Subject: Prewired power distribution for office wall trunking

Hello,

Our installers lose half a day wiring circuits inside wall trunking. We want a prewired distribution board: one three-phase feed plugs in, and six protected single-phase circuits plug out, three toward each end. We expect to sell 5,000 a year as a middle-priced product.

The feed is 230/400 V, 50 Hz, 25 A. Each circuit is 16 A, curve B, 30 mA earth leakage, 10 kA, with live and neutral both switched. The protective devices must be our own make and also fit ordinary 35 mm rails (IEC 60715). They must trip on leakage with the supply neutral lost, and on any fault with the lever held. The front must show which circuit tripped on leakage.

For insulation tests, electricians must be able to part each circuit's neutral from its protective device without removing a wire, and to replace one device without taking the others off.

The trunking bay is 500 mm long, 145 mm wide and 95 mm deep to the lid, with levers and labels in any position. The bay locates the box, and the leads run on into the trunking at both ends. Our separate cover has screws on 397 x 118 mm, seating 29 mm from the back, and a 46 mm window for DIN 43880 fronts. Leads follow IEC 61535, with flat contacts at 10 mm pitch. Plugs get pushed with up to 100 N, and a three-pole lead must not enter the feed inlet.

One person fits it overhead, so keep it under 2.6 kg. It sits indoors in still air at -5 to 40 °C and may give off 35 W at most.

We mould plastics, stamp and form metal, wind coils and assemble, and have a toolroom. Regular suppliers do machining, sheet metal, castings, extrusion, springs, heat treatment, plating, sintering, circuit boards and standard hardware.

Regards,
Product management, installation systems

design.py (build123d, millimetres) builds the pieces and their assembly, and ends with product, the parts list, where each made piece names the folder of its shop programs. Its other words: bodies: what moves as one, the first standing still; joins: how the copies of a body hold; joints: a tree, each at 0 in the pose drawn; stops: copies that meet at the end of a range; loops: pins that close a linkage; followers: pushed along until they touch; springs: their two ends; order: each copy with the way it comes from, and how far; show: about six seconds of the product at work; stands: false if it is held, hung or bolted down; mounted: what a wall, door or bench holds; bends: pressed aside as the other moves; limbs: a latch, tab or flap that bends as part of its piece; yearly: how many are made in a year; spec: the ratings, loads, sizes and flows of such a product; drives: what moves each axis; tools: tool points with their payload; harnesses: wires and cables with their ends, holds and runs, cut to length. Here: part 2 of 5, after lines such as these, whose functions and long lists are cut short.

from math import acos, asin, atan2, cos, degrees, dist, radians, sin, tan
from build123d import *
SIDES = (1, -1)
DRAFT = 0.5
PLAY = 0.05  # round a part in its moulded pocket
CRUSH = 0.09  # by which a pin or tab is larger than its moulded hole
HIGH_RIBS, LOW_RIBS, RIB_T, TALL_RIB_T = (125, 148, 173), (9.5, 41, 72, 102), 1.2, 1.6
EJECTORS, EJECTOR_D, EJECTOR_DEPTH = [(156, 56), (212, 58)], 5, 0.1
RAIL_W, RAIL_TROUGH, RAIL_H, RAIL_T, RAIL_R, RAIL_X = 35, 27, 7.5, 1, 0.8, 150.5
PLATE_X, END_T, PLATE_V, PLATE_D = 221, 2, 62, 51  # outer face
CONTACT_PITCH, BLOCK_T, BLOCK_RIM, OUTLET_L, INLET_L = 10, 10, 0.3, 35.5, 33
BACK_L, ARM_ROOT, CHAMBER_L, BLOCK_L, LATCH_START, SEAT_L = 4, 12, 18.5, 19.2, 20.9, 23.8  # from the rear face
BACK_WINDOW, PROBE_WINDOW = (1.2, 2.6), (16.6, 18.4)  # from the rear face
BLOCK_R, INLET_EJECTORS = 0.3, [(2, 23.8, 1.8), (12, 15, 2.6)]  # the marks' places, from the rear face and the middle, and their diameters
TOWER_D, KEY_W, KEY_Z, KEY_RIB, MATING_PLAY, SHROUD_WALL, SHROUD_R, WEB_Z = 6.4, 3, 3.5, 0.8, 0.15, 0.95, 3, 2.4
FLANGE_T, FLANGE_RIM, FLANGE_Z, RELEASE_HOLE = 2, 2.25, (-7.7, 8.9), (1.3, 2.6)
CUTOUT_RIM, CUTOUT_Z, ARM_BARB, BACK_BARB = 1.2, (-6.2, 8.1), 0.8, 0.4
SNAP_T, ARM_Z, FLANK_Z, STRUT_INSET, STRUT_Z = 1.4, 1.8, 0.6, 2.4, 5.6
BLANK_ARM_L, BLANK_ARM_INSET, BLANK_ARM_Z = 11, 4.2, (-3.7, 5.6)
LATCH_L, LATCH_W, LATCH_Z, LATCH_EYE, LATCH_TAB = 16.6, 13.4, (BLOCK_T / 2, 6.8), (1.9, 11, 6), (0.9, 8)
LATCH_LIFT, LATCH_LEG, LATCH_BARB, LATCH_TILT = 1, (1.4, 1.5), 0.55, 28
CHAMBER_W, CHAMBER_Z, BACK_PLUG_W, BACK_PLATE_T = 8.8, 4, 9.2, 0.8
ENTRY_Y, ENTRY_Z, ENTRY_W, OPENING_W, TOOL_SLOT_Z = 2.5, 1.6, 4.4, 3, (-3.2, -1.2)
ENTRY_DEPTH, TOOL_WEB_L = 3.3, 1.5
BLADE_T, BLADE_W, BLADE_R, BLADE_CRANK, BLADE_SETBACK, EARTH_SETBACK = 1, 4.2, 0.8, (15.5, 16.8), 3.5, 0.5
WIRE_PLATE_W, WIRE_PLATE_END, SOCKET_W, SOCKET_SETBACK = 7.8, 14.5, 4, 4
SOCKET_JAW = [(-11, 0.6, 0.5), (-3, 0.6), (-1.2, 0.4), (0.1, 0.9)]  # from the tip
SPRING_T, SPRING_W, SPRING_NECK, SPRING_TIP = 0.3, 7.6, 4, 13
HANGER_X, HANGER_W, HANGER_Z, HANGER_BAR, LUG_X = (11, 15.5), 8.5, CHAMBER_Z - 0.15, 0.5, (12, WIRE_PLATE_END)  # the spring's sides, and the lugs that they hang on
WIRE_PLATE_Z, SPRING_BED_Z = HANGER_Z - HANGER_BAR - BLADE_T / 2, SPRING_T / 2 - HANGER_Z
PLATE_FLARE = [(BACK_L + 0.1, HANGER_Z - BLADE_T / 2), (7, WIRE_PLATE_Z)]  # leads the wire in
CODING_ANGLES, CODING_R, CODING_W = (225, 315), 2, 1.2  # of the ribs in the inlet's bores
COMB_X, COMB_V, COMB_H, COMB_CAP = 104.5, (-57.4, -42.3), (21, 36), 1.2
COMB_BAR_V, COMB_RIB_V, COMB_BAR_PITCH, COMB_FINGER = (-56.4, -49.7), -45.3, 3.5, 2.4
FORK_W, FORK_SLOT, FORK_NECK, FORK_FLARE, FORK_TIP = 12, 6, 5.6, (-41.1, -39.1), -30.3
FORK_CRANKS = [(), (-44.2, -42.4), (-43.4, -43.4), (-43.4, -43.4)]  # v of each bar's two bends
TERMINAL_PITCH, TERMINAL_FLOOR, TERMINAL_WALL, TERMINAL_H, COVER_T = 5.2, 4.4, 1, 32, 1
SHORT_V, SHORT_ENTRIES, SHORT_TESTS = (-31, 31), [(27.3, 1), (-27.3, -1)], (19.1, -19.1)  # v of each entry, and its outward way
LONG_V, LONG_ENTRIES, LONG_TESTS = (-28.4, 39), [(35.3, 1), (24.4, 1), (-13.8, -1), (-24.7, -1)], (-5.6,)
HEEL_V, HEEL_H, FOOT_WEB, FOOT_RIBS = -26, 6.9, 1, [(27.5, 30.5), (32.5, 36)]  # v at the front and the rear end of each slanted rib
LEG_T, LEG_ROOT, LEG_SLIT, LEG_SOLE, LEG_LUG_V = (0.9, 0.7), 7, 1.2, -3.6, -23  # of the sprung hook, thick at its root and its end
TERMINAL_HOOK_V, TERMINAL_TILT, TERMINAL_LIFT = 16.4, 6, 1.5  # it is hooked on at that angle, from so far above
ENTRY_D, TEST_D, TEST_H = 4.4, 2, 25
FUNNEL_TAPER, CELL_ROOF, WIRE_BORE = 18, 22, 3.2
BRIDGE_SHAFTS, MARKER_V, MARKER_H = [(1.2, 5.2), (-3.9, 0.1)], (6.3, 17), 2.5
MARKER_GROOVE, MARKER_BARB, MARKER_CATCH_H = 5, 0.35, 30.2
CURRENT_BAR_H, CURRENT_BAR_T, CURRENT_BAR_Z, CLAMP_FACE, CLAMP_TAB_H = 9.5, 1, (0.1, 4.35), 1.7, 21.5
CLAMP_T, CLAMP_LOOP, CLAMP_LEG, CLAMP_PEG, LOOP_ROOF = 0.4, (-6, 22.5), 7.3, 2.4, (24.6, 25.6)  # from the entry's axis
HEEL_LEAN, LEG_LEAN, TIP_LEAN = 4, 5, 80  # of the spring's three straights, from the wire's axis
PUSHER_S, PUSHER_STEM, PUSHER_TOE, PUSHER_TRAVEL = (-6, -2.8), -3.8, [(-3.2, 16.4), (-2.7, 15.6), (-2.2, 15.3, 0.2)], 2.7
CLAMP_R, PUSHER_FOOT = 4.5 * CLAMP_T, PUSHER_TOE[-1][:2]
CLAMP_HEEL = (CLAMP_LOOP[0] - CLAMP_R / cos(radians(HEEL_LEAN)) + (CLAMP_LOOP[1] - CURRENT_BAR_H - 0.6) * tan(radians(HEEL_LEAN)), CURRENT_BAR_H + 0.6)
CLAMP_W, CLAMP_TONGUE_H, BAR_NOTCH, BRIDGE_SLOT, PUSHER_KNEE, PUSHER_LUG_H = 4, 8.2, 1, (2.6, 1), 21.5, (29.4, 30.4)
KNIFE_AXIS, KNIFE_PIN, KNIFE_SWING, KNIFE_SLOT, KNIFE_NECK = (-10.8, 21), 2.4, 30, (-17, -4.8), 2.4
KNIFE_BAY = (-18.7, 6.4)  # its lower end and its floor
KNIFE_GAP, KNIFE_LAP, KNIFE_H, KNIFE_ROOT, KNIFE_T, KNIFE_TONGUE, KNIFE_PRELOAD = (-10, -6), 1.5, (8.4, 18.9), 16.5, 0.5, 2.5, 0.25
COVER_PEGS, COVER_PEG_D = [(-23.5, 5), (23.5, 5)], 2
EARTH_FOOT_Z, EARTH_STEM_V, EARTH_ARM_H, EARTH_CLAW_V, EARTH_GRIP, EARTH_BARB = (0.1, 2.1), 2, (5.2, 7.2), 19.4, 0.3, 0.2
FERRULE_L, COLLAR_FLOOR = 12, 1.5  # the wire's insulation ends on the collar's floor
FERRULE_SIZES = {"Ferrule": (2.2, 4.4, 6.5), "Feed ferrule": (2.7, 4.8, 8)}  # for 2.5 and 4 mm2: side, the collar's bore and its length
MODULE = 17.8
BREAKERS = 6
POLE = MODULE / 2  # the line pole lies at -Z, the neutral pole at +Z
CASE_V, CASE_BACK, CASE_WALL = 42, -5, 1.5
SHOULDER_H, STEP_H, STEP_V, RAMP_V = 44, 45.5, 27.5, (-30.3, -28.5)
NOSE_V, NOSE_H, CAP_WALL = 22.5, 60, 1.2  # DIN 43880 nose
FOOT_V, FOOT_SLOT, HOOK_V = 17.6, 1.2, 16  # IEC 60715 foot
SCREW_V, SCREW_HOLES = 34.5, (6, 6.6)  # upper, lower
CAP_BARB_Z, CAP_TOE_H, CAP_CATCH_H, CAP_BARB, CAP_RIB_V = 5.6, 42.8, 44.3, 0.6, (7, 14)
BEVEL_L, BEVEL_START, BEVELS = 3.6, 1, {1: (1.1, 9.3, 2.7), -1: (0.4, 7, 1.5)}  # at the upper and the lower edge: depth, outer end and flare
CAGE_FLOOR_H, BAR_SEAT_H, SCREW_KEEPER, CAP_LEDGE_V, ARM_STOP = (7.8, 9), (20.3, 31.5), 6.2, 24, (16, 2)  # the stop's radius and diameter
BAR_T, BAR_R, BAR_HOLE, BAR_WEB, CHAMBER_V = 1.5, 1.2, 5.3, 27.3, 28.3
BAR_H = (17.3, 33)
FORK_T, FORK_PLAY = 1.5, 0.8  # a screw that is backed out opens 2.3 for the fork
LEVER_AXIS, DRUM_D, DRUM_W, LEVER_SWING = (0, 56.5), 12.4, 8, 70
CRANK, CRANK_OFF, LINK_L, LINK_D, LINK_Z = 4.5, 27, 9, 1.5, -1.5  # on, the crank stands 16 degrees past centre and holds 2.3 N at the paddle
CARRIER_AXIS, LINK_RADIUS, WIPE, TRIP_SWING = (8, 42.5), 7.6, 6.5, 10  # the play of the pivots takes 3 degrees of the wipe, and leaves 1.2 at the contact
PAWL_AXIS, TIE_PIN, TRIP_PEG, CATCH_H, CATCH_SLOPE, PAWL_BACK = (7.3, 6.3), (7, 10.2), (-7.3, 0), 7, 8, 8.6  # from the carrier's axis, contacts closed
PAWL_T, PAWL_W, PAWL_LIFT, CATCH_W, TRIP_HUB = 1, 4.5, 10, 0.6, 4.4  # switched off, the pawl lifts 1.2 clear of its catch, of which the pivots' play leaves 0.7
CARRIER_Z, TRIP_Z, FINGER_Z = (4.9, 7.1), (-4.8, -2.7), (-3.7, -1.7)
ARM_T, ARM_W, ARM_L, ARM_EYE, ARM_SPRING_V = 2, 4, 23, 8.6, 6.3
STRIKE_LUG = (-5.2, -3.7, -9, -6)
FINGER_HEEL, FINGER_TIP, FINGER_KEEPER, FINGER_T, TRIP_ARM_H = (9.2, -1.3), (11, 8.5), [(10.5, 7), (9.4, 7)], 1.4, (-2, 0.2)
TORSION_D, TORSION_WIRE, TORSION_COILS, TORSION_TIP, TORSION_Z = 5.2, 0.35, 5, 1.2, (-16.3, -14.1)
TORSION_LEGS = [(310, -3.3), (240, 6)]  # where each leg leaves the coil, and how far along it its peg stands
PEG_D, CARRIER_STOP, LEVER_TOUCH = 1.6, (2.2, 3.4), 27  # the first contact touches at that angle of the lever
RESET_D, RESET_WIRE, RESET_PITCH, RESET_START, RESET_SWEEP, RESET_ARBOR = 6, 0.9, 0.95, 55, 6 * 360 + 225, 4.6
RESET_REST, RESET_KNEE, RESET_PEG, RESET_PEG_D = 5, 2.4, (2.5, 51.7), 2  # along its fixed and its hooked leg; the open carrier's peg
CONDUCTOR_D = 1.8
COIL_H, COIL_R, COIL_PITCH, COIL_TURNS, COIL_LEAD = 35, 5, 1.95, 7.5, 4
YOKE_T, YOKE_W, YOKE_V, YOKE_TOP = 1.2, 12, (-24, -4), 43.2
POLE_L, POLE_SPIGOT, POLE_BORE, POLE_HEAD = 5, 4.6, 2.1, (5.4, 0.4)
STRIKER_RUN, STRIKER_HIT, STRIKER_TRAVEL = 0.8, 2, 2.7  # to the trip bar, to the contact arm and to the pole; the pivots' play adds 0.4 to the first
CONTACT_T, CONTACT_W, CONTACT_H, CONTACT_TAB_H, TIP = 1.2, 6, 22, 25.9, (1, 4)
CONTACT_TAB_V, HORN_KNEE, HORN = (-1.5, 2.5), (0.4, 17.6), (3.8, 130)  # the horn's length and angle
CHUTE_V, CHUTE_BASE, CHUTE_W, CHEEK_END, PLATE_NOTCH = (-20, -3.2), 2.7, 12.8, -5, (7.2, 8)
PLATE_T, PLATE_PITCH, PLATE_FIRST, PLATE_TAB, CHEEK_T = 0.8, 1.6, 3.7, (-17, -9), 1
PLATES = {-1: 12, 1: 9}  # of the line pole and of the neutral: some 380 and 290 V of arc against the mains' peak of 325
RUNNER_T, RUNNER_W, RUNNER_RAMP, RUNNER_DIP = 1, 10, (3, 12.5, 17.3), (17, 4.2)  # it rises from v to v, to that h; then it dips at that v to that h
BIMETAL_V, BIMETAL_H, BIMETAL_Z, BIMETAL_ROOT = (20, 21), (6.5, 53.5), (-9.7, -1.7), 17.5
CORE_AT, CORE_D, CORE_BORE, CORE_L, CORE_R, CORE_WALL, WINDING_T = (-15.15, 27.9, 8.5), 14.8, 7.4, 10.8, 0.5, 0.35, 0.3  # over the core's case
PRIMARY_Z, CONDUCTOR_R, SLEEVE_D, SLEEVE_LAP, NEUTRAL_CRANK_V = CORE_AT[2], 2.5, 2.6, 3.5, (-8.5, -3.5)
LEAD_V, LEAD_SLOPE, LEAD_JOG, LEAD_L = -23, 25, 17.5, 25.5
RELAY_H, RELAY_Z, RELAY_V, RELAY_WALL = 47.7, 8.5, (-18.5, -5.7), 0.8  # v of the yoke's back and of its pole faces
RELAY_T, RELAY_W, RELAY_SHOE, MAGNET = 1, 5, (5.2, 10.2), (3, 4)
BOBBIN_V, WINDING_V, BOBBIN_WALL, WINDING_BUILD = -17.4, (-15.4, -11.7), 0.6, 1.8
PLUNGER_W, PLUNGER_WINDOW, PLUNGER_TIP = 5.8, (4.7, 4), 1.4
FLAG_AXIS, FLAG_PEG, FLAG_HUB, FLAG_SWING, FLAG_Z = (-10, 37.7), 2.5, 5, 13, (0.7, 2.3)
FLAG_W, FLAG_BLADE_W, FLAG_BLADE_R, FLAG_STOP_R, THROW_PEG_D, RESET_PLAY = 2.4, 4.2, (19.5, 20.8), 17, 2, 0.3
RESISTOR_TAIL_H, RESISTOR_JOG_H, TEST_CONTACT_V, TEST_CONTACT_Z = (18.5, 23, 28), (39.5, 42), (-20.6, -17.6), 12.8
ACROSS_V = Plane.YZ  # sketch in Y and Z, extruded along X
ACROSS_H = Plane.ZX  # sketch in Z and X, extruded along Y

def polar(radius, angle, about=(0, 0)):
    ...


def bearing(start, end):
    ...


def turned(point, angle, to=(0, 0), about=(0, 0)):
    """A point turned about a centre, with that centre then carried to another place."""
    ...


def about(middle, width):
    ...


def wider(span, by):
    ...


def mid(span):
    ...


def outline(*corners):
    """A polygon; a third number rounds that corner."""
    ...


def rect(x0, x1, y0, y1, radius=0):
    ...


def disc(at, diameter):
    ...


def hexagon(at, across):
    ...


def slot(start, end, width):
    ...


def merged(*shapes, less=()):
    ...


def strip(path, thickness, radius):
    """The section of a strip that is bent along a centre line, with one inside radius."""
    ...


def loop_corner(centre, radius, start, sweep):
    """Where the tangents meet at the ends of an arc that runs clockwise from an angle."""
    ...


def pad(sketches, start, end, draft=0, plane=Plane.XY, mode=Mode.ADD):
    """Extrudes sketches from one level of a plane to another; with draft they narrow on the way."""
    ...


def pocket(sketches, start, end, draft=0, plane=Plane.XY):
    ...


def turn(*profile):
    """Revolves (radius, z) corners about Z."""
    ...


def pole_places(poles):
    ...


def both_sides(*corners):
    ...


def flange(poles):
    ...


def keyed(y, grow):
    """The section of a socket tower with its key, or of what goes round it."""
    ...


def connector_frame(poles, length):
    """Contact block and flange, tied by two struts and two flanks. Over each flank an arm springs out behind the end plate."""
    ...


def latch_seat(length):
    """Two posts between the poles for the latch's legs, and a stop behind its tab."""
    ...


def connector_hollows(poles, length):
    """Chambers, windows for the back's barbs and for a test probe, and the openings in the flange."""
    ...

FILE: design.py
def inlet_bores():
    """A keyed bore round each blade, and cored slots between them. Two coding ribs in each bore pass only the five-pole lead's grooved towers; a three-pole one stops at the face."""
    ribs = [Rot(0, 0, angle) * rect(CODING_R, TOWER_D, *about(0, CODING_W)) for angle in CODING_ANGLES]
    bore = merged(keyed(0, MATING_PLAY), less=ribs)
    with BuildPart() as piece:
        pad([Pos(y, 0) * bore for y in pole_places(5)], FLANGE_T, BLOCK_L - INLET_L + 0.5, DRAFT, Plane.YZ)
        pad([rect(*about(y, 1.4), *about(0, WEB_Z)) for y in about(0, 3 * CONTACT_PITCH)], FLANGE_T, -6, DRAFT, Plane.YZ)
    return piece.part


def make_inlet_body():
    """A flat-topped shroud round each blade; ribs stand between the outer poles."""
    neck, places, grow = BLOCK_L - INLET_L, pole_places(5), MATING_PLAY + SHROUD_WALL + 0.2
    ribs = about(0, 3 * CONTACT_PITCH)
    with BuildPart() as piece:
        add(connector_frame(5, INLET_L))
        pad(merged(*[keyed(y, grow) for y in places], rect(places[0], places[-1], 0, WEB_Z), rect(*about(0, 5 * CONTACT_PITCH), -WEB_Z, FLANK_Z)), neck - 0.5, 0, plane=Plane.YZ)
        pad([rect(neck - 0.5, 1, *about(y, RIB_T)) for y in ribs] + [rect(*about(x, KEY_RIB), *about(ribs[1], 6)) for x in (-7.5, -4.5)], WEB_Z, KEY_Z + grow)
        latch_seat(INLET_L)
        connector_hollows(5, INLET_L)
        pocket([rect(*about(y, BLADE_W + 0.2), *about(0, BLADE_T + 0.2)) for y in places], neck - 1, neck + 1, plane=Plane.YZ)
        add(inlet_bores(), mode=Mode.SUBTRACT)
        pocket([disc((x - INLET_L, side * y), d) for x, y, d in INLET_EJECTORS for side in SIDES], BLOCK_T / 2, BLOCK_T / 2 - EJECTOR_DEPTH)
    return piece.part


def make_blanking_plug():
    """Rims fill the window; at each end an arrowhead arm springs out behind it."""
    catch, edge, tip = -END_T - PLAY, 5 * CONTACT_PITCH / 2 + CUTOUT_RIM, -BLANK_ARM_L
    stem, barb = edge - BLANK_ARM_INSET, edge + ARM_BARB
    arrow = [(1, stem - SNAP_T), (1, stem), (tip + 3.5, stem + 0.6), (tip + 3.5, stem + 1.6), (catch, barb - SNAP_T), (catch, barb), (catch - 1, barb), (tip, stem + 1.6), (tip, stem - 0.2)]
    with BuildPart() as piece:
        add(flange(5))
        pad([rect(-stem + 2, stem - 2, z, z + side * RIB_T) for z, side in zip(wider(CUTOUT_Z, -0.1), SIDES)], 0, -END_T, plane=Plane.YZ)
        pad(both_sides(*arrow) + [rect(-1, 1, side * (edge - 0.1), side * (edge - 0.1 - RIB_T)) for side in SIDES], *BLANK_ARM_Z, DRAFT)
    return piece.part


def back_openings(poles):
    """Two mouths a pole, which take a wire's insulation, and under each a tool slot that leads a screwdriver over the spring's loop onto its leg."""
    (inner, outer), (low, _), (floor, roof), places = about(ENTRY_Y, ENTRY_W), about(ENTRY_Z, ENTRY_W), TOOL_SLOT_Z, pole_places(poles)
    mouth = [(inner, low, 0.8), (outer, low), (outer, CHAMBER_Z), (OPENING_W / 2, CHAMBER_Z), (OPENING_W / 2, CHAMBER_Z - 0.35), (inner, CHAMBER_Z - 1.55)]
    with BuildPart() as piece:
        pad([outline(*[(y + side * c[0], *c[1:]) for c in mouth]) for y in places for side in SIDES], 0, ENTRY_DEPTH, plane=Plane.YZ)
        for span in entry_spans(poles):
            pad(outline((0, floor), (BACK_L, roof - 0.1), (BACK_L, roof), (0, roof)), *span, plane=Plane.XZ)
    return piece.part


def entry_spans(poles):
    return [about(y + side * (ENTRY_Y - 0.1), OPENING_W) for y in pole_places(poles) for side in SIDES]


def connector_back(poles):
    """A thin plate with one plug for each chamber; drawn from the connector's rear face."""
    places, (catch, toe), height = pole_places(poles), wider(BACK_WINDOW, -PLAY), about(0, 2 * (CHAMBER_Z - PLAY))
    with BuildPart() as piece:
        pad(rect(*about(0, 2 * places[-1] + BACK_PLUG_W), *height), 0, BACK_PLATE_T, plane=Plane.YZ)
        pad([rect(*about(y, BACK_PLUG_W), *height) for y in places], 0, BACK_L, plane=Plane.YZ)
        add(back_openings(poles), mode=Mode.SUBTRACT)
        pocket([rect(*span, TOOL_SLOT_Z[1], HANGER_Z - BLADE_T) for span in entry_spans(poles)], TOOL_WEB_L, BACK_L, plane=Plane.YZ)
        for y in places:
            pad(outline((catch, CHAMBER_Z - PLAY), (toe, CHAMBER_Z - PLAY), (catch + 0.4, CHAMBER_Z + BACK_BARB), (catch, CHAMBER_Z + BACK_BARB)), *about(-y, OPENING_W - 0.2), plane=Plane.XZ)
    return piece.part


def make_outlet_back():
    return connector_back(3)


def make_inlet_back():
    return connector_back(5)


def make_plug_latch():
    """Two barbed legs click into the connector; the frame springs over the plug's nose, which its recess holds."""
    (low, high), (leg, width), half = LATCH_Z, LATCH_LEG, LATCH_W / 2
    hook = outline((0, low), (0, -1.2), (leg - 0.4, -1.2), (leg + LATCH_BARB, -0.35), (leg + LATCH_BARB, -PLAY), (leg, -PLAY), (leg, low))
    with BuildPart() as piece:
        pad(merged(outline((0, -half, 0.5), (LATCH_L, -half, 2), (LATCH_L, half, 2), (0, half, 0.5)), rect(-LATCH_TAB[0], 0, *about(0, LATCH_TAB[1])),
                   less=[rect(*LATCH_EYE[:2], *about(0, LATCH_EYE[2]), 0.4)]), low, high)
        for y in about(0, CONTACT_PITCH):
            pad(hook, *about(y, width), plane=Plane.XZ)
        pocket(rect(LATCH_L - 4.2, LATCH_L - 1.9, *about(0, LATCH_EYE[2])), low, low + LATCH_LIFT - 0.35)
        pocket(outline((LATCH_L - 1.2, low), (LATCH_L, low), (LATCH_L, low + 0.7)), *about(0, LATCH_EYE[2]), plane=Plane.XZ)
    return piece.part


def plate_lugs():
    pad(rect(*LUG_X, *about(0, HANGER_W)), *about(WIRE_PLATE_Z, BLADE_T))


def blade_contact(length):
    """Wire plate, crank and blade of 4.2 mm2; drawn from the connector's rear face."""
    shoulder = CHAMBER_L - PLAY
    with BuildPart() as piece:
        pad(strip([*PLATE_FLARE, *zip(BLADE_CRANK, (WIRE_PLATE_Z, 0)), (length, 0)], BLADE_T, BLADE_R), *about(0, WIRE_PLATE_W), plane=Plane.XZ)
        plate_lugs()
        pocket([outline((shoulder, side * BLADE_W / 2), (length - 1, side * BLADE_W / 2), (length, side * (BLADE_W / 2 - 0.5)), (length + 1, side * CHAMBER_W),
                        (shoulder, side * CHAMBER_W)) for side in SIDES], -CHAMBER_Z, CHAMBER_Z)
    return piece.part


def make_socket_contact():
    """An upright fork, bent down from the wire plate's neck; each tine presses on the plug's blade with 9 N."""
    tip, neck, shoulder, bend = OUTLET_L - SOCKET_SETBACK, WIRE_PLATE_END + BLADE_T, CHAMBER_L - PLAY, BLADE_R + BLADE_T / 2
    with BuildPart() as piece:
        pad(strip([*PLATE_FLARE, (WIRE_PLATE_END, WIRE_PLATE_Z)], BLADE_T, BLADE_R), *about(0, WIRE_PLATE_W), plane=Plane.XZ)
        plate_lugs()
        pad(rect(WIRE_PLATE_END, neck, -WIRE_PLATE_W / 2, -bend), *about(WIRE_PLATE_Z, BLADE_T))
        pad(strip([(-WIRE_PLATE_W / 2, WIRE_PLATE_Z), (0, WIRE_PLATE_Z), (0, -SOCKET_W / 2)], BLADE_T, BLADE_R), neck, shoulder, plane=Plane.YZ)
        relief = outline((neck, WIRE_PLATE_Z - bend), (shoulder + BLADE_T, WIRE_PLATE_Z - bend), (shoulder + BLADE_T + bend, WIRE_PLATE_Z), (neck, WIRE_PLATE_Z))
        jaw = Pos(tip, 0) * outline(*SOCKET_JAW, *[(c[0], -c[1], *c[2:]) for c in reversed(SOCKET_JAW)])
        pad(merged(rect(neck, tip, *about(0, SOCKET_W)), less=[jaw, relief]), *about(0, BLADE_T), plane=Plane.XZ)
    return piece.part


def make_inlet_contact():
    return blade_contact(INLET_L - BLADE_SETBACK)


def make_inlet_earth_contact():
    """Longer, so that earth makes first."""
    return blade_contact(INLET_L - EARTH_SETBACK)


def make_connector_spring():
    """A looped leg that spans both entries: a screwdriver in one tool slot holds it open for the wire beside it. It presses with 9 to 12 N, at up to 1,000 MPa in its loop.
    The two sides of its bed snap over the lugs of the wire plate, so that this force is closed in metal."""
    radius, tip = 4.5 * SPRING_T, (SPRING_TIP, WIRE_PLATE_Z - (BLADE_T + SPRING_T) / 2)
    centre, wall = (BACK_L + 5 * SPRING_T, SPRING_BED_Z + radius), (HANGER_W - SPRING_T) / 2
    sweep = 270 - bearing(centre, tip) - degrees(acos(radius / dist(centre, tip)))
    with BuildPart() as piece:
        pad(strip([(HANGER_X[0], SPRING_BED_Z), loop_corner(centre, radius, 270, sweep), tip], SPRING_T, 4 * SPRING_T), *about(0, SPRING_W), plane=Plane.XZ)
        pocket([rect(HANGER_X[0] - 3 * SPRING_T, HANGER_X[0], side * SPRING_NECK / 2, side * HANGER_W, 0.4) for side in SIDES], -CHAMBER_Z, SPRING_BED_Z + SPRING_T)
        pad(strip([(-wall, HANGER_Z), (-wall, SPRING_BED_Z), (wall, SPRING_BED_Z), (wall, HANGER_Z)], SPRING_T, 6 * SPRING_T), *HANGER_X, plane=Plane.YZ)
        for side in SIDES:
            pocket(rect(*wider(LUG_X, PLAY), WIRE_PLATE_Z - BLADE_T / 2 - 0.1, HANGER_Z - HANGER_BAR), side * WIRE_PLATE_W / 2, side * HANGER_W, plane=Plane.XZ)
    return piece.part


# ---------------------------------------------------------------- Comb

COMB_LEVELS = [BAR_H[1] + FORK_T / 2 - k * COMB_BAR_PITCH for k in range(4)]  # N, L1, L2, L3
BREAKER_X = [(2 * k + 1 - BREAKERS) * MODULE for k in range(BREAKERS)]


def make_comb_profile():
    with BuildPart() as piece:
        slots = [rect(COMB_BAR_V[0], COMB_V[1], *about(h, FORK_T)) for h in COMB_LEVELS]
        pad(merged(rect(*COMB_V, *COMB_H, 0.5), less=slots + [rect(COMB_RIB_V, COMB_V[1], COMB_LEVELS[-1], COMB_LEVELS[0])]), COMB_CAP - COMB_X, COMB_X - COMB_CAP)
    return piece.part


def make_comb_cap():
    """Its fingers fill the slots beyond the ends of the bars; every second one reaches over its bar and keeps it in."""
    with BuildPart() as piece:
        pad(rect(*COMB_V, *about(0, COMB_H[1] - COMB_H[0]), 0.5), 0, COMB_CAP)
        slots = [about(h - mid(COMB_H), FORK_T - 2 * PLAY) for h in COMB_LEVELS]
        pad([rect(COMB_BAR_V[0] + PLAY, COMB_RIB_V, *span) for span in slots], 0, -COMB_FINGER)
        pad([rect(COMB_BAR_V[1], COMB_RIB_V, *span) for span in slots[1::2]], -COMB_FINGER, -2 * COMB_FINGER, DRAFT)
    return piece.part


def comb_bar(level, forks):
    """A bar whose forks are cranked forward to the plane under the screw heads."""
    h, front, end = COMB_LEVELS[level], COMB_LEVELS[0], COMB_X - COMB_CAP - COMB_FINGER - PLAY
    flank = [(FORK_NECK / 2, mid(COMB_BAR_V)), (FORK_NECK / 2, FORK_FLARE[0]), (FORK_W / 2, FORK_FLARE[1]), (FORK_W / 2, FORK_TIP, 0.8)]
    with BuildPart() as piece:
        pad(strip([(COMB_BAR_V[0], h), *zip(FORK_CRANKS[level], (h, front)), (FORK_TIP, front)], FORK_T, 1.2), -COMB_X, COMB_X)
        teeth = [outline(*[(x + c[0], *c[1:]) for c in flank], *[(x - c[0], *c[1:]) for c in reversed(flank)]) for x in forks]
        slots = [slot((x, -SCREW_V), (x, FORK_TIP), FORK_SLOT) for x in forks]
        pad(merged(rect(-end, end, *COMB_BAR_V), *teeth, less=slots), *COMB_H, plane=ACROSS_H, mode=Mode.INTERSECT)
    return piece.part


def make_comb_bar_n():
    return comb_bar(0, [x + POLE for x in BREAKER_X])


def make_comb_bar_l1():
    return comb_bar(1, [x - POLE for x in BREAKER_X[0::3]])


def make_comb_bar_l2():
    return comb_bar(2, [x - POLE for x in BREAKER_X[1::3]])


def make_comb_bar_l3():
    return comb_bar(3, [x - POLE for x in BREAKER_X[2::3]])


# ---------------------------------------------------------------- Rail terminals


def in_cell(entry, *corners):
    """Corners given from a wire entry's axis, outward."""
    v, way = entry
    return [(v + way * c[0], *c[1:]) for c in corners]


def terminal_crown(span):
    """From the heel over the front; the lower end overhangs, so that a screwdriver reaches the hook."""
    return [(HEEL_V, HEEL_H, 0.5), (span[0], HEEL_H, 1), (span[0], TERMINAL_H - 3), (span[0] + 1, TERMINAL_H), (span[1] - 1, TERMINAL_H), (span[1], TERMINAL_H - 3)]


def terminal_outline(span):
    """IEC 60715 foot. The square upper hook is hung over the rail's lip, and the terminal is swung down. Only the lower hook has a lead-in:
    its tapered leg gives 1, at 1.2% of strain, and has a lug for the screwdriver that frees it."""
    nose = TERMINAL_HOOK_V
    hook = [(nose, CASE_BACK, 0.5), (nose, -FOOT_SLOT), (FOOT_V, -FOOT_SLOT)]
    catch = [(-FOOT_V, -FOOT_SLOT), (-nose, -FOOT_SLOT), (-nose, -FOOT_SLOT - 0.3), (-FOOT_V - 0.2, LEG_SOLE)]
    (root, back), sole, lip = (-FOOT_V - thickness for thickness in LEG_T), LEG_SOLE + TERMINAL_WALL, LEG_SOLE + 2.5
    slit = [(LEG_SLIT - FOOT_V, 0), (LEG_SLIT - FOOT_V, LEG_ROOT, 0.5), (-FOOT_V, LEG_ROOT, 0.5)]
    lug = [(LEG_LUG_V, LEG_SOLE, 0.5), (LEG_LUG_V, lip), (LEG_LUG_V + TERMINAL_WALL, lip), (LEG_LUG_V + TERMINAL_WALL, sole, 0.5), (back, sole, 0.5), (back, LEG_ROOT / 2), (root, LEG_ROOT, 0.6)]
    (v, h), boss = COVER_PEGS[0], COVER_PEG_D / 2 + TERMINAL_WALL
    return outline((span[1], CASE_BACK, 1), *hook, (FOOT_V, 0), *slit, *catch, *lug,
                   (v + boss, LEG_ROOT, 0.5), (v + boss, h - boss, 1.5), (HEEL_V, h - boss, 2), *terminal_crown(span))


def wire_funnel():
    """Drawn from the entry's axis. A round mouth for the insulation tapers, without a ledge, to a square throat that passes 4 mm2 flex or its ferrule."""
    throat = CELL_ROOF - 0.1
    rim = WIRE_BORE - 0.08 + 2 * (TERMINAL_H - throat) * tan(radians(FUNNEL_TAPER))
    with BuildPart() as piece:
        pad(disc((0, 0), ENTRY_D), TERMINAL_H, throat, DRAFT, ACROSS_H)
        pad(rect(*about(0, rim), *about(CLAMP_FACE - WIRE_BORE / 2, rim)), TERMINAL_H, throat, FUNNEL_TAPER, ACROSS_H, Mode.INTERSECT)
    return piece.part


def terminal_bores(entries, tests):
    """Wire funnels and test holes."""
    middle, funnel = TERMINAL_PITCH / 2, wire_funnel()
    with BuildPart() as piece:
        add([Pos(v, 0, middle) * Rot(0, 90 - 90 * way, 0) * funnel for v, way in entries])
        pad([disc((middle, v), TEST_D) for v in tests], TERMINAL_H, TEST_H - 0.1, DRAFT, ACROSS_H)
    return piece.part


def terminal_body(span, entries, tests, lowest):
    """Foot, one spring cell with pusher shaft and funnel for each entry, bar channel, bridge shafts and marker groove."""
    (bed, bar_top), tab = wider((lowest, CURRENT_BAR_H), CURRENT_BAR_T / 2 + PLAY), CLAMP_FACE + CURRENT_BAR_T + PLAY
    back, (near, far), top, heel = CLAMP_LOOP[0] - 5 * CLAMP_T - PLAY, wider(PUSHER_S, 0.1), TERMINAL_H + 1, CLAMP_TONGUE_H - 0.1
    home, out = wider((PUSHER_LUG_H[0] - PUSHER_TRAVEL, PUSHER_LUG_H[1]), PLAY)
    (rear, front), guide, wire, stem, (roof, stop) = about(CLAMP_HEEL[0], 1.2), PUSHER_FOOT[0] + 0.1, CLAMP_FACE - WIRE_BORE, PUSHER_STEM - 0.1, LOOP_ROOF
    # A wall between wire and pusher guides the pusher down to the spring's leg
    cell = [(back, PUSHER_FOOT[1]), (rear, heel), (front, heel), (front, CURRENT_BAR_H), (tab, CURRENT_BAR_H), (tab, CLAMP_TAB_H + PLAY), (CLAMP_FACE, CLAMP_TAB_H + PLAY),
            (CLAMP_FACE, CELL_ROOF), (wire, CELL_ROOF), (wire, PUSHER_FOOT[1] + 0.3), (guide, PUSHER_FOOT[1] + 0.3), (guide, PUSHER_KNEE + 0.1), (far, PUSHER_KNEE + 0.7), (far, top), (near, top),
            (near, out), (near - 0.7, out), (near - 0.7, home), (near, home), (near, stop), (stem, stop), (stem, roof), (back, roof)]
    with BuildPart() as piece:
        pad(terminal_outline(span), 0, TERMINAL_PITCH, DRAFT)
        channel = rect(entries[-1][0] - tab, entries[0][0] + tab, bed, bar_top)
        shafts = [rect(*shaft, CURRENT_BAR_H, top) for shaft in BRIDGE_SHAFTS] + [rect(*about(v, TEST_D), CELL_ROOF, TEST_H) for v in tests]
        pocket(merged(channel, *[outline(*in_cell(entry, *cell)) for entry in entries], *shafts), 0, TERMINAL_FLOOR, DRAFT)
        groove, barbs = about(mid(MARKER_V), MARKER_GROOVE), about(mid(MARKER_V), MARKER_GROOVE + 2 * MARKER_BARB + 0.2)
        pocket(merged(rect(*groove, MARKER_CATCH_H, top), rect(*barbs, MARKER_CATCH_H - 1.2, MARKER_CATCH_H)), 0, TERMINAL_FLOOR, DRAFT)
        # The foot is cored from both sides
        high, sole, roof = span[1] - TERMINAL_WALL, CASE_BACK + TERMINAL_WALL, HEEL_H
        hook, low, (peg_v, peg_h), boss = FOOT_V + CASE_WALL, EARTH_CLAW_V + TERMINAL_WALL + 0.5, COVER_PEGS[1], COVER_PEG_D / 2 + TERMINAL_WALL
        for face, web in zip((0, TERMINAL_PITCH), about(TERMINAL_PITCH / 2, FOOT_WEB)):
            pocket(outline((hook, sole, 0.5), (high, sole, 0.5), (high, roof, 0.5), (peg_v + boss, roof, 0.5), (peg_v + boss, peg_h - boss, boss), (low, peg_h - boss, 0.5),
                           (low, 0, 0.5), (hook, 0, 0.5)), face, web, DRAFT)
        # Cored out to an even wall under the marker
        end = min([v + back for v, way in entries if way > 0] + [v - TEST_D / 2 for v in tests if v > 0]) - TERMINAL_WALL
        pocket(rect(BRIDGE_SHAFTS[0][1] + TERMINAL_WALL, end, bar_top + TERMINAL_WALL, MARKER_CATCH_H - 1.2 - TERMINAL_WALL, 0.5), 0, TERMINAL_FLOOR, DRAFT)
        # The pegs leave each spring's loop room to close
        pad([disc(in_cell(entry, CLAMP_LOOP)[0], CLAMP_PEG) for entry in entries], TERMINAL_FLOOR, 0.1, DRAFT)
        pocket([disc(at, COVER_PEG_D) for at in COVER_PEGS], 0, TERMINAL_FLOOR)
        add(terminal_bores(entries, tests), mode=Mode.SUBTRACT)
    return piece.part


def make_disconnect_body():
    """Takes the knife in a neutral terminal, or the filler in a line terminal."""
    (low, high), (bay, floor), step = KNIFE_SLOT, KNIFE_BAY, LEG_ROOT + TERMINAL_WALL
    clear, top = CURRENT_BAR_H + 2.5, TERMINAL_H + 1
    start, end, roof = LEG_SLIT + TERMINAL_WALL - FOOT_V, EARTH_CLAW_V + 0.5, CLAMP_TONGUE_H - TERMINAL_WALL
    with BuildPart() as piece:
        add(terminal_body(SHORT_V, SHORT_ENTRIES, SHORT_TESTS, CURRENT_BAR_H))
        pocket([outline((bay, step, 0.5), (start, step, 0.5), (start, floor, 0.5), (high, floor), (high + 1, KNIFE_H[0]), (high + 1, clear), (high, clear), (high, top),
                        (low, top), (low, KNIFE_ROOT), (bay, clear + 1)),
                outline((start, TERMINAL_WALL, 0.5), (end, TERMINAL_WALL, 0.5), (end, roof, 0.5), (high + 1.6, roof), (high + 0.8, floor - TERMINAL_WALL),
                        (start, floor - TERMINAL_WALL, 0.5))], 0, TERMINAL_FLOOR, DRAFT)
        pad(disc(KNIFE_AXIS, KNIFE_PIN), TERMINAL_FLOOR, 0.1, DRAFT)
        pocket(outline(*[(v, TERMINAL_H) for v in about(KNIFE_AXIS[0], 2)], (KNIFE_AXIS[0], TERMINAL_H - 1.5)), TERMINAL_FLOOR, TERMINAL_PITCH)
    return piece.part


def earth_foot_room():
    return rect(*about(0, 2 * EARTH_CLAW_V + 1.8), CASE_BACK - 1, CURRENT_BAR_H - CURRENT_BAR_T)


def make_four_way_body():
    """Takes the earth foot in a PE terminal."""
    bays = (LEG_SLIT + TERMINAL_WALL - FOOT_V, -TERMINAL_WALL / 2), (TERMINAL_WALL / 2, EARTH_CLAW_V)
    with BuildPart() as piece:
        add(terminal_body(LONG_V, LONG_ENTRIES, LONG_TESTS, CURRENT_BAR_H - CURRENT_BAR_T))
        pad([slot((front, HEEL_H), (rear, CASE_BACK + TERMINAL_WALL), FOOT_WEB) for front, rear in FOOT_RIBS], *wider((0, TERMINAL_PITCH), -0.2))
        pocket(earth_foot_room(), 0, EARTH_FOOT_Z[1] + PLAY)
        # Only the inner bar's tab parts the two cells of each end
        pocket([rect(inner + way * (CLAMP_FACE + CURRENT_BAR_T / 2), outer + way * CLAMP_HEEL[0], CURRENT_BAR_H, CLAMP_TAB_H + PLAY)
                for (inner, way), (outer, _) in zip(LONG_ENTRIES[1:3], LONG_ENTRIES[::3])], 0, TERMINAL_FLOOR, DRAFT)
        pocket([rect(*bay, TERMINAL_WALL, HEEL_H - 0.5, 0.5) for bay in bays], EARTH_FOOT_Z[1], TERMINAL_FLOOR, DRAFT)
    return piece.part


def end_cover(span):
    with BuildPart() as piece:
        pad(outline((HEEL_V, 0.2, 1.5), *terminal_crown(span), (span[1], HEEL_H - 1, 1), (span[1] - 4, 0.2, 1)), -COVER_T, 0)
        # Hexagon pegs, whose corners are crushed in the round holes
        pad([outline(*[polar(COVER_PEG_D / 2 + PLAY, angle, at) for angle in range(0, 360, 60)]) for at in COVER_PEGS], 0, 2.6)
    return piece.part


def make_short_cover():
    return end_cover(SHORT_V)


def make_long_cover():
    return end_cover(LONG_V)


def current_bar(entries, h=CURRENT_BAR_H, tongue=None, under=()):
    """A bar with a clamping tab turned up at each entry, or at one entry and a tongue for the knife's fork at its other end. The springs' heels hook into its notches."""
    tabs = [in_cell(entry, (CLAMP_FACE + CURRENT_BAR_T / 2, CLAMP_TAB_H), (CLAMP_FACE + CURRENT_BAR_T / 2, h)) for entry in entries]
    middle, heel = mid(CURRENT_BAR_Z), CLAMP_HEEL[0] - CLAMP_T / 2
    cuts = [rect(*about(CURRENT_BAR_Z[way > 0], 2 * BAR_NOTCH), v + way * heel, v + way * (heel + BAR_NOTCH)) for v, way in [*entries, *under]]
    if tongue:
        (tip, root), inward, half = tongue, entries[0][1], KNIFE_TONGUE / 2
        flank = [(half - 2 * KNIFE_PRELOAD, tip), (half, tip + 0.7 * inward), (half, root, 0.5), (2 * half, root), (2 * half, tip)]
        cuts += [outline(*[(middle + side * c[0], *c[1:]) for c in flank]) for side in SIDES]
    else:
        reach = (BRIDGE_SLOT[0] - BRIDGE_SLOT[1]) / 2
        cuts += [slot((middle, mid(shaft) - reach), (middle, mid(shaft) + reach), BRIDGE_SLOT[1]) for shaft in BRIDGE_SHAFTS]
    with BuildPart() as piece:
        pad(strip(tabs[0] + ([(tongue[0], h)] if tongue else tabs[1][::-1]), CURRENT_BAR_T, 0.8), *CURRENT_BAR_Z)
        pocket(cuts, h - 1, h + 1, plane=ACROSS_H)
    return piece.part


def make_through_bar():
    return current_bar(SHORT_ENTRIES)


def make_upper_fork_bar():
    return current_bar(SHORT_ENTRIES[:1], tongue=(KNIFE_GAP[1], KNIFE_GAP[1] + KNIFE_LAP + 1))


def make_lower_fork_bar():
    return current_bar(SHORT_ENTRIES[1:], tongue=(KNIFE_GAP[0], KNIFE_BAY[0]))


def make_outer_bar():
    return current_bar(LONG_ENTRIES[::3], CURRENT_BAR_H - CURRENT_BAR_T, under=LONG_ENTRIES[1:3])


def make_inner_bar():
    return current_bar(LONG_ENTRIES[1:3])


def make_earth_foot():
    """Drawn free, 0.3 into each lip of the rail. Seated, each claw presses with 45 N (22 N on a rail 0.3 under size); its slope bites the lip's rear edge and draws the shoe onto the rail."""
    (low, high), toe, gap = EARTH_ARM_H, CASE_BACK + 1.5, EARTH_FOOT_Z[1] - EARTH_FOOT_Z[0]
    edge, barb, crest = RAIL_W / 2, RAIL_W / 2 - EARTH_GRIP - EARTH_BARB, -RAIL_T - EARTH_BARB
    half = [(EARTH_STEM_V, CURRENT_BAR_H - 1.5 * CURRENT_BAR_T), (EARTH_STEM_V, high, 0.5), (EARTH_CLAW_V, high, 2), (EARTH_CLAW_V, toe, 0.6), (edge + 0.4, toe), (barb, crest - 0.2), (barb, crest),
            (edge, EARTH_GRIP - RAIL_T), (edge, low, 0.9), (EARTH_STEM_V, low, 0.9), (EARTH_STEM_V, low - gap, 0.9), (edge - gap, low - gap, 0.9), (edge - gap, 0)]
    with BuildPart() as piece:
        pad(outline(*half, *[(-c[0], *c[1:]) for c in reversed(half)]), *EARTH_FOOT_Z)
    return piece.part


def make_clamp_spring():
    """Drawn from the entry's axis. Its kinked leg presses a conductor on the bar's tab with 9 to 11 N; its heel leans, so that it bows too, and hooks into the bar."""
    tongue = (CLAMP_HEEL[0] + (CLAMP_HEEL[1] - CLAMP_TONGUE_H) * tan(radians(HEEL_LEAN)), CLAMP_TONGUE_H)
    kink = polar(CLAMP_LEG, 270 + LEG_LEAN, polar(CLAMP_R, LEG_LEAN, CLAMP_LOOP))
    tip = polar((CLAMP_FACE - 0.04 - kink[0]) / sin(radians(TIP_LEAN)), 270 + TIP_LEAN, kink)
    with BuildPart() as piece:
        pad(strip([tongue, loop_corner(CLAMP_LOOP, CLAMP_R, 180 + HEEL_LEAN, 180 + HEEL_LEAN - LEG_LEAN), kink, tip], CLAMP_T, 4 * CLAMP_T), *about(0, CLAMP_W))
        pocket(Pos(CLAMP_HEEL) * Rot(0, 0, HEEL_LEAN) * rect(*about(0, 1), -3, 0), -CLAMP_W / 2, CLAMP_W / 2 - BAR_NOTCH + 0.2)
    return piece.part


def make_pusher():
    """Opens the clamp to 3.1, for 4 mm2 flex, and strains its strip by 0.69%. The leg then stands 56 degrees from the stroke, and lifts it again at a friction of up to 0.45."""
    (near, far), (low, high), sole = PUSHER_S, PUSHER_LUG_H, LOOP_ROOF[1] + PUSHER_TRAVEL + PLAY
    with BuildPart() as piece:
        shape = outline((near, TERMINAL_H), (near, high), (near - 0.6, high), (near - 0.6, low), (near, low), (near, sole), (PUSHER_STEM, sole), (PUSHER_STEM, CLAMP_LOOP[1]),
                        *PUSHER_TOE, (PUSHER_FOOT[0], PUSHER_KNEE), (far, PUSHER_KNEE + 0.6), (far, TERMINAL_H))
        pad(shape, -2.05, 2.05)
        pocket(rect(*about(mid(PUSHER_S), 1), TERMINAL_H - 0.7, TERMINAL_H), -2.05, 2.05)
    return piece.part


def make_disconnect_contact():
    """A fork folded from spring strip; each leaf presses on the tongues of the bars with 12 N, and so holds it shut."""
    (low, high), (toe, crown), leaves = wider(KNIFE_GAP, KNIFE_LAP), KNIFE_H, about(mid(CURRENT_BAR_Z), KNIFE_TONGUE - 2 * KNIFE_PRELOAD + KNIFE_T)
    back, neck = crown - KNIFE_T / 2, high - 3
    with BuildPart() as piece:
        pad(strip([(toe, leaves[0]), (back, leaves[0]), (back, leaves[1]), (toe, leaves[1])], KNIFE_T, 2 * KNIFE_T), low, high, plane=ACROSS_V)
        pocket(outline((high, CURRENT_BAR_H + 1), (high, crown), (neck, crown), (neck, KNIFE_ROOT)), 0, TERMINAL_PITCH)
    return piece.part


def knife_tool_slot():
    return rect(0.8, TERMINAL_FLOOR - 0.75, *about(KNIFE_SLOT[0] + 2.35, 1.1))


def make_disconnect_lever():
    """Moulded over the back of the fork; its neck meets the ends of the body's slot."""
    v, h = KNIFE_AXIS
    low = KNIFE_SLOT[0] + PLAY
    high = turned((KNIFE_SLOT[1] - PLAY, TERMINAL_H - 1), KNIFE_SWING, KNIFE_AXIS, KNIFE_AXIS)
    with BuildPart() as piece:
        pad(outline((v - 1.9, KNIFE_ROOT, 0.6), (v + 4.7, KNIFE_ROOT, 0.4), (v + 3.6, h, 2), (v + 2.2, h + 6.5), high, (low + 4.6, TERMINAL_H + 0.6), (low + 4.6, TERMINAL_H + 2.6, 0.4),
                    (low, TERMINAL_H + 2.6, 0.4), (low, TERMINAL_H - 2), (v - 2.8, h + 1, 2)), 0.2, TERMINAL_FLOOR - 0.15)
        pocket(disc(KNIFE_AXIS, KNIFE_PIN + 0.1), 0, TERMINAL_PITCH)
        for face, web in zip((0, TERMINAL_PITCH), about(mid(CURRENT_BAR_Z), KNIFE_NECK)):
            pocket(merged(rect(*KNIFE_SLOT, h + 2.6, TERMINAL_H + 3), less=[rect(low - 1, low + 4.6, TERMINAL_H - 1, TERMINAL_H + 4, 0.5)]), face, web)
        pocket(knife_tool_slot(), TERMINAL_H + 2.6, TERMINAL_H, plane=ACROSS_H)
        add(make_disconnect_contact(), mode=Mode.SUBTRACT)
    return piece.part


def make_filler():
    low, high = wider(KNIFE_SLOT, -0.1)
    with BuildPart() as piece:
        pad(merged(rect(low, high, TERMINAL_H - 1.8, TERMINAL_H - 0.2), rect(*about(KNIFE_AXIS[0], 1.6), KNIFE_AXIS[1], TERMINAL_H - 1), disc(KNIFE_AXIS, 5),
                   less=[hexagon(KNIFE_AXIS, KNIFE_PIN - CRUSH)]), 0.8, TERMINAL_FLOOR - 0.3)
    return piece.part


def make_marker():
    """Two barbed legs click into the terminal's groove."""
    roof, edge, catch = TERMINAL_H + MARKER_H - 1, MARKER_GROOVE / 2 - PLAY, MARKER_CATCH_H - PLAY
    leg = [(edge, roof), (edge, catch), (edge + MARKER_BARB, catch), (edge - 0.1, catch - 1), (edge - 0.7, catch - 1), (edge - 0.7, roof)]
    with BuildPart() as piece:
        pad(outline((MARKER_V[0], TERMINAL_H), (MARKER_V[1], TERMINAL_H), (MARKER_V[1], TERMINAL_H + MARKER_H, 0.5), (MARKER_V[0], TERMINAL_H + MARKER_H, 0.5)), 0.15, TERMINAL_PITCH - 0.15)
        pocket(rect(*wider(MARKER_V, -1.2), TERMINAL_H, roof), 0.15, TERMINAL_FLOOR - 0.1)
        pad([outline(*[(mid(MARKER_V) + side * s, h) for s, h in leg]) for side in SIDES], 0.15, TERMINAL_FLOOR - 0.1)
    return piece.part

# ---------------------------------------------------------------- Ferrules, drawn along the wire from the collar's foot


def ferrule_tube(kind):
    side = FERRULE_SIZES[kind][0]
    with BuildPart() as piece:
        pad(merged(rect(*about(0, side), *about(0, side), 0.4), less=[disc((0, 0), side - 0.4)]), -FERRULE_L, 0)
    return piece.part


def ferrule_collar(kind):
    side, bore, length = FERRULE_SIZES[kind]
    hole, r = side / 2 - 0.2, bore / 2
    with BuildPart() as piece:
        turn((hole, 0), (r - 0.2, 0), (r + 0.3, 1), (r + 0.3, length), (r, length), (r - PLAY, COLLAR_FLOOR), (hole, 0.6))
    return piece.part


def make_ferrule_tube():
    return ferrule_tube("Ferrule")


def make_ferrule_collar():
    return ferrule_collar("Ferrule")


def make_feed_ferrule_tube():
    return ferrule_tube("Feed ferrule")


def make_feed_ferrule_collar():
    return ferrule_collar("Feed ferrule")


# ---------------------------------------------------------------- Breaker: where the linkage stands


def link_end(crank_pin, pivot=CARRIER_AXIS, radius=LINK_RADIUS, side=-1):
    """Where the link's end stands on a circle round a pivot: the carrier's axis, while the pawl is latched."""
    span = dist(pivot, crank_pin)
    opening = degrees(acos((span**2 + radius**2 - LINK_L**2) / (2 * span * radius)))
    return polar(radius, bearing(pivot, crank_pin) + side * opening, pivot)


CRANK_PIN = polar(CRANK, CRANK_OFF, LEVER_AXIS)
LINK_END_ON = bearing(CARRIER_AXIS, link_end(polar(CRANK, CRANK_OFF - LEVER_SWING, LEVER_AXIS)))
PAWL_EYE = polar(LINK_RADIUS, LINK_END_ON)
LIFTED_EYE = turned(PAWL_EYE, -PAWL_LIFT, PAWL_AXIS, PAWL_AXIS)
LINK_END = link_end(CRANK_PIN, radius=dist((0, 0), LIFTED_EYE))
CARRIER_SWING = bearing(CARRIER_AXIS, LINK_END) - bearing((0, 0), LIFTED_EYE)
ARM_SWING = CARRIER_SWING - WIPE
COIL_START = YOKE_V[0] + YOKE_T + CONDUCTOR_D / 2
COIL_TAIL = (COIL_START + COIL_TURNS * COIL_PITCH, COIL_H - COIL_R)
PLATE_LEVELS = {side: [PLATE_FIRST + k * PLATE_PITCH for k in range(count)] for side, count in PLATES.items()}
CHUTE_TOP = {side: levels[-1] + PLATE_T + PLATE_FIRST - CHUTE_BASE for side, levels in PLATE_LEVELS.items()}
RUNNER_H = CHUTE_BASE - RUNNER_T / 2 - PLAY
RAMP_MIDDLE = (mid(RUNNER_RAMP), mid((RUNNER_H, RUNNER_RAMP[2])))
LEAD_CROSSING = (LEAD_V, COIL_TAIL[1] - PRIMARY_Z * tan(radians(LEAD_SLOPE)))
NEUTRAL_PRIMARY_H = (2 * CORE_AT[1] - COIL_TAIL[1], CONTACT_TAB_H + (CONTACT_T + CONDUCTOR_D) / 2)  # in the core, and on the fixed contact
CONTACT_FACE = CARRIER_AXIS[0] - ARM_W / 2
FEED_V = CONDUCTOR_D / 2 - BAR_WEB
POLE_FACE = YOKE_V[1] - YOKE_T - POLE_L
STRIKER_FACE = POLE_FACE - STRIKER_TRAVEL
POLE_PLATE_H, RELAY_YOKE_H = about(RELAY_H, MAGNET[1] + RELAY_T)
BOBBIN_RIM = PLAY + BOBBIN_WALL + WINDING_BUILD
RELAY_ROOM = [wider(span, PLAY) for span in (RELAY_V, (POLE_PLATE_H - RELAY_T / 2 - BOBBIN_RIM, RELAY_YOKE_H + RELAY_T / 2), about(RELAY_Z, RELAY_SHOE[1]))]
RELAY_BOX, BOARD_Z = [wider(span, RELAY_WALL) for span in RELAY_ROOM], RELAY_ROOM[2][1]
THROW_PEG = (RELAY_V[1] + RELAY_T + THROW_PEG_D / 2 - FLAG_AXIS[0], RELAY_H + 0.85 - FLAG_AXIS[1])  # from the flag's pivot
FLAG_SOLE, PEG_TRIPPED = CARRIER_AXIS[1] + THROW_PEG_D / 2 + RESET_PLAY - FLAG_AXIS[1], turned(TRIP_PEG, TRIP_SWING, CARRIER_AXIS)
FLAG_TRIP = round(degrees(asin((FLAG_SOLE - THROW_PEG_D / 2) / dist(FLAG_AXIS, PEG_TRIPPED))) - bearing(FLAG_AXIS, PEG_TRIPPED), 1)  # with the lever fully on
PLUNGER_TRIP, PLUNGER_TRAVEL = (round(turned(THROW_PEG, -swing)[0] - THROW_PEG[0] + PLAY, 2) for swing in (FLAG_TRIP, FLAG_SWING))
STRIKER_TRIP = round(STRIKER_RUN + turned((STRIKE_LUG[0], STRIKE_LUG[3]), TRIP_SWING)[0] - STRIKE_LUG[0], 2)
FINGER_TRIPPED = turned(FINGER_TIP, TRIP_SWING, CARRIER_AXIS)
BIMETAL_SWING = round(bearing((BIMETAL_V[0] - FINGER_T / 2, BIMETAL_ROOT), FINGER_TRIPPED) - 90, 1)

# Bent wires: corners, diameter, bend radius
LINK_WIRE = [(*CRANK_PIN, -10), (*CRANK_PIN, LINK_Z), (*LINK_END, LINK_Z), (*LINK_END, TRIP_Z[0])], LINK_D, LINK_D
LEAD_CORNERS = [(LEAD_V, 0), (LEAD_V, LEAD_JOG), (FEED_V, LEAD_JOG + LEAD_V - FEED_V), (FEED_V, LEAD_L)]  # v, and how far down the slope
LINE_PRIMARY_WIRE = [(*COIL_TAIL, -POLE), (*COIL_TAIL, PRIMARY_Z), *[(v, *polar(run, 270 - LEAD_SLOPE, (COIL_TAIL[1], PRIMARY_Z))) for v, run in LEAD_CORNERS]], CONDUCTOR_D, CONDUCTOR_R
NEUTRAL_CORNERS = [(FEED_V, RESISTOR_TAIL_H[0]), (FEED_V, NEUTRAL_PRIMARY_H[0]), *zip(NEUTRAL_CRANK_V, NEUTRAL_PRIMARY_H), (CONTACT_TAB_V[1], NEUTRAL_PRIMARY_H[1])]
NEUTRAL_PRIMARY_WIRE = [(*corner, PRIMARY_Z) for corner in NEUTRAL_CORNERS], CONDUCTOR_D, CONDUCTOR_R
RESET_Z = (RELAY_Z - RESET_PITCH * RESET_SWEEP / 360, RELAY_Z)
RESET_ROOT, RESET_BEND = (turned((RESET_D / 2, along), RESET_START + RESET_SWEEP, LEVER_AXIS) for along in (0, RESET_KNEE))
RESET_CORNERS = [RESET_ROOT, RESET_BEND, (RESET_BEND[0] + RESET_BEND[1] - RELAY_H, RELAY_H), (PLUNGER_TIP, RELAY_H)]
RESET_HOOK_WIRE = [(*corner, RELAY_Z) for corner in RESET_CORNERS], RESET_WIRE, 2 * RESET_WIRE
RESET_LEG_WIRE = [(*turned((RESET_D / 2, along), RESET_START, LEVER_AXIS), RESET_Z[0]) for along in (-RESET_REST - TORSION_TIP, 0)], RESET_WIRE, 0


def on_carrier(point):
    return turned(point, CARRIER_SWING, CARRIER_AXIS)


def on_arm(point):
    return turned(point, ARM_SWING, CARRIER_AXIS)


def to_carrier(point):
    return turned(point, -CARRIER_SWING, about=CARRIER_AXIS)


def pawl_slip(lever):
    """How far the freed pawl has turned when the contacts are open and the lever is held at that angle."""
    pivot = on_carrier(PAWL_AXIS)
    eye = link_end(polar(CRANK, CRANK_OFF - lever, LEVER_AXIS), pivot, dist(pivot, LINK_END), 1)
    return round(bearing(eye, pivot) - bearing(LINK_END, pivot), 1)


def torsion_leg(leg, further=0, outward=0):
    angle, length = TORSION_LEGS[leg]
    return turned((TORSION_D / 2 + outward, length + (further if length > 0 else -further)), angle, LEVER_AXIS)


def torsion_peg(leg):
    return disc(torsion_leg(leg, outward=(TORSION_WIRE + PEG_D) / 2), PEG_D)


# ---------------------------------------------------------------- Breaker: housing


def cage_guides():
    return [rect(*about(end * SCREW_V, RIB_T), CAGE_FLOOR_H[1] + 0.2, BAR_H[1] - 0.4) for end in SIDES]


def shell_room(ledge=CAP_CATCH_H):
    room_v, room_h, neck = CASE_V - CASE_WALL, SHOULDER_H - CASE_WALL, NOSE_V + 0.1
    half = [(room_v, CASE_WALL), (room_v, room_h), (CAP_LEDGE_V, room_h), (CAP_LEDGE_V, ledge), (neck, ledge), (neck, NOSE_H + 5)]
    return outline(*half, *[(-v, h) for v, h in reversed(half)])


def finger_bevel(side, end):
    depth, reach, flare = BEVELS[end]
    (inner, outer, far), foot, edge = (side * z for z in (BEVEL_START, reach, reach + flare)), end * (CASE_V - BEVEL_L), end * CASE_V
    with BuildPart() as piece:
        pad(outline((foot, SHOULDER_H), (edge, SHOULDER_H), (edge, SHOULDER_H - depth)), inner, far)
        pad(outline((inner, foot), (outer, foot), (far, edge), (inner, edge)), SHOULDER_H, SHOULDER_H - depth, plane=ACROSS_H, mode=Mode.INTERSECT)
    return piece.part
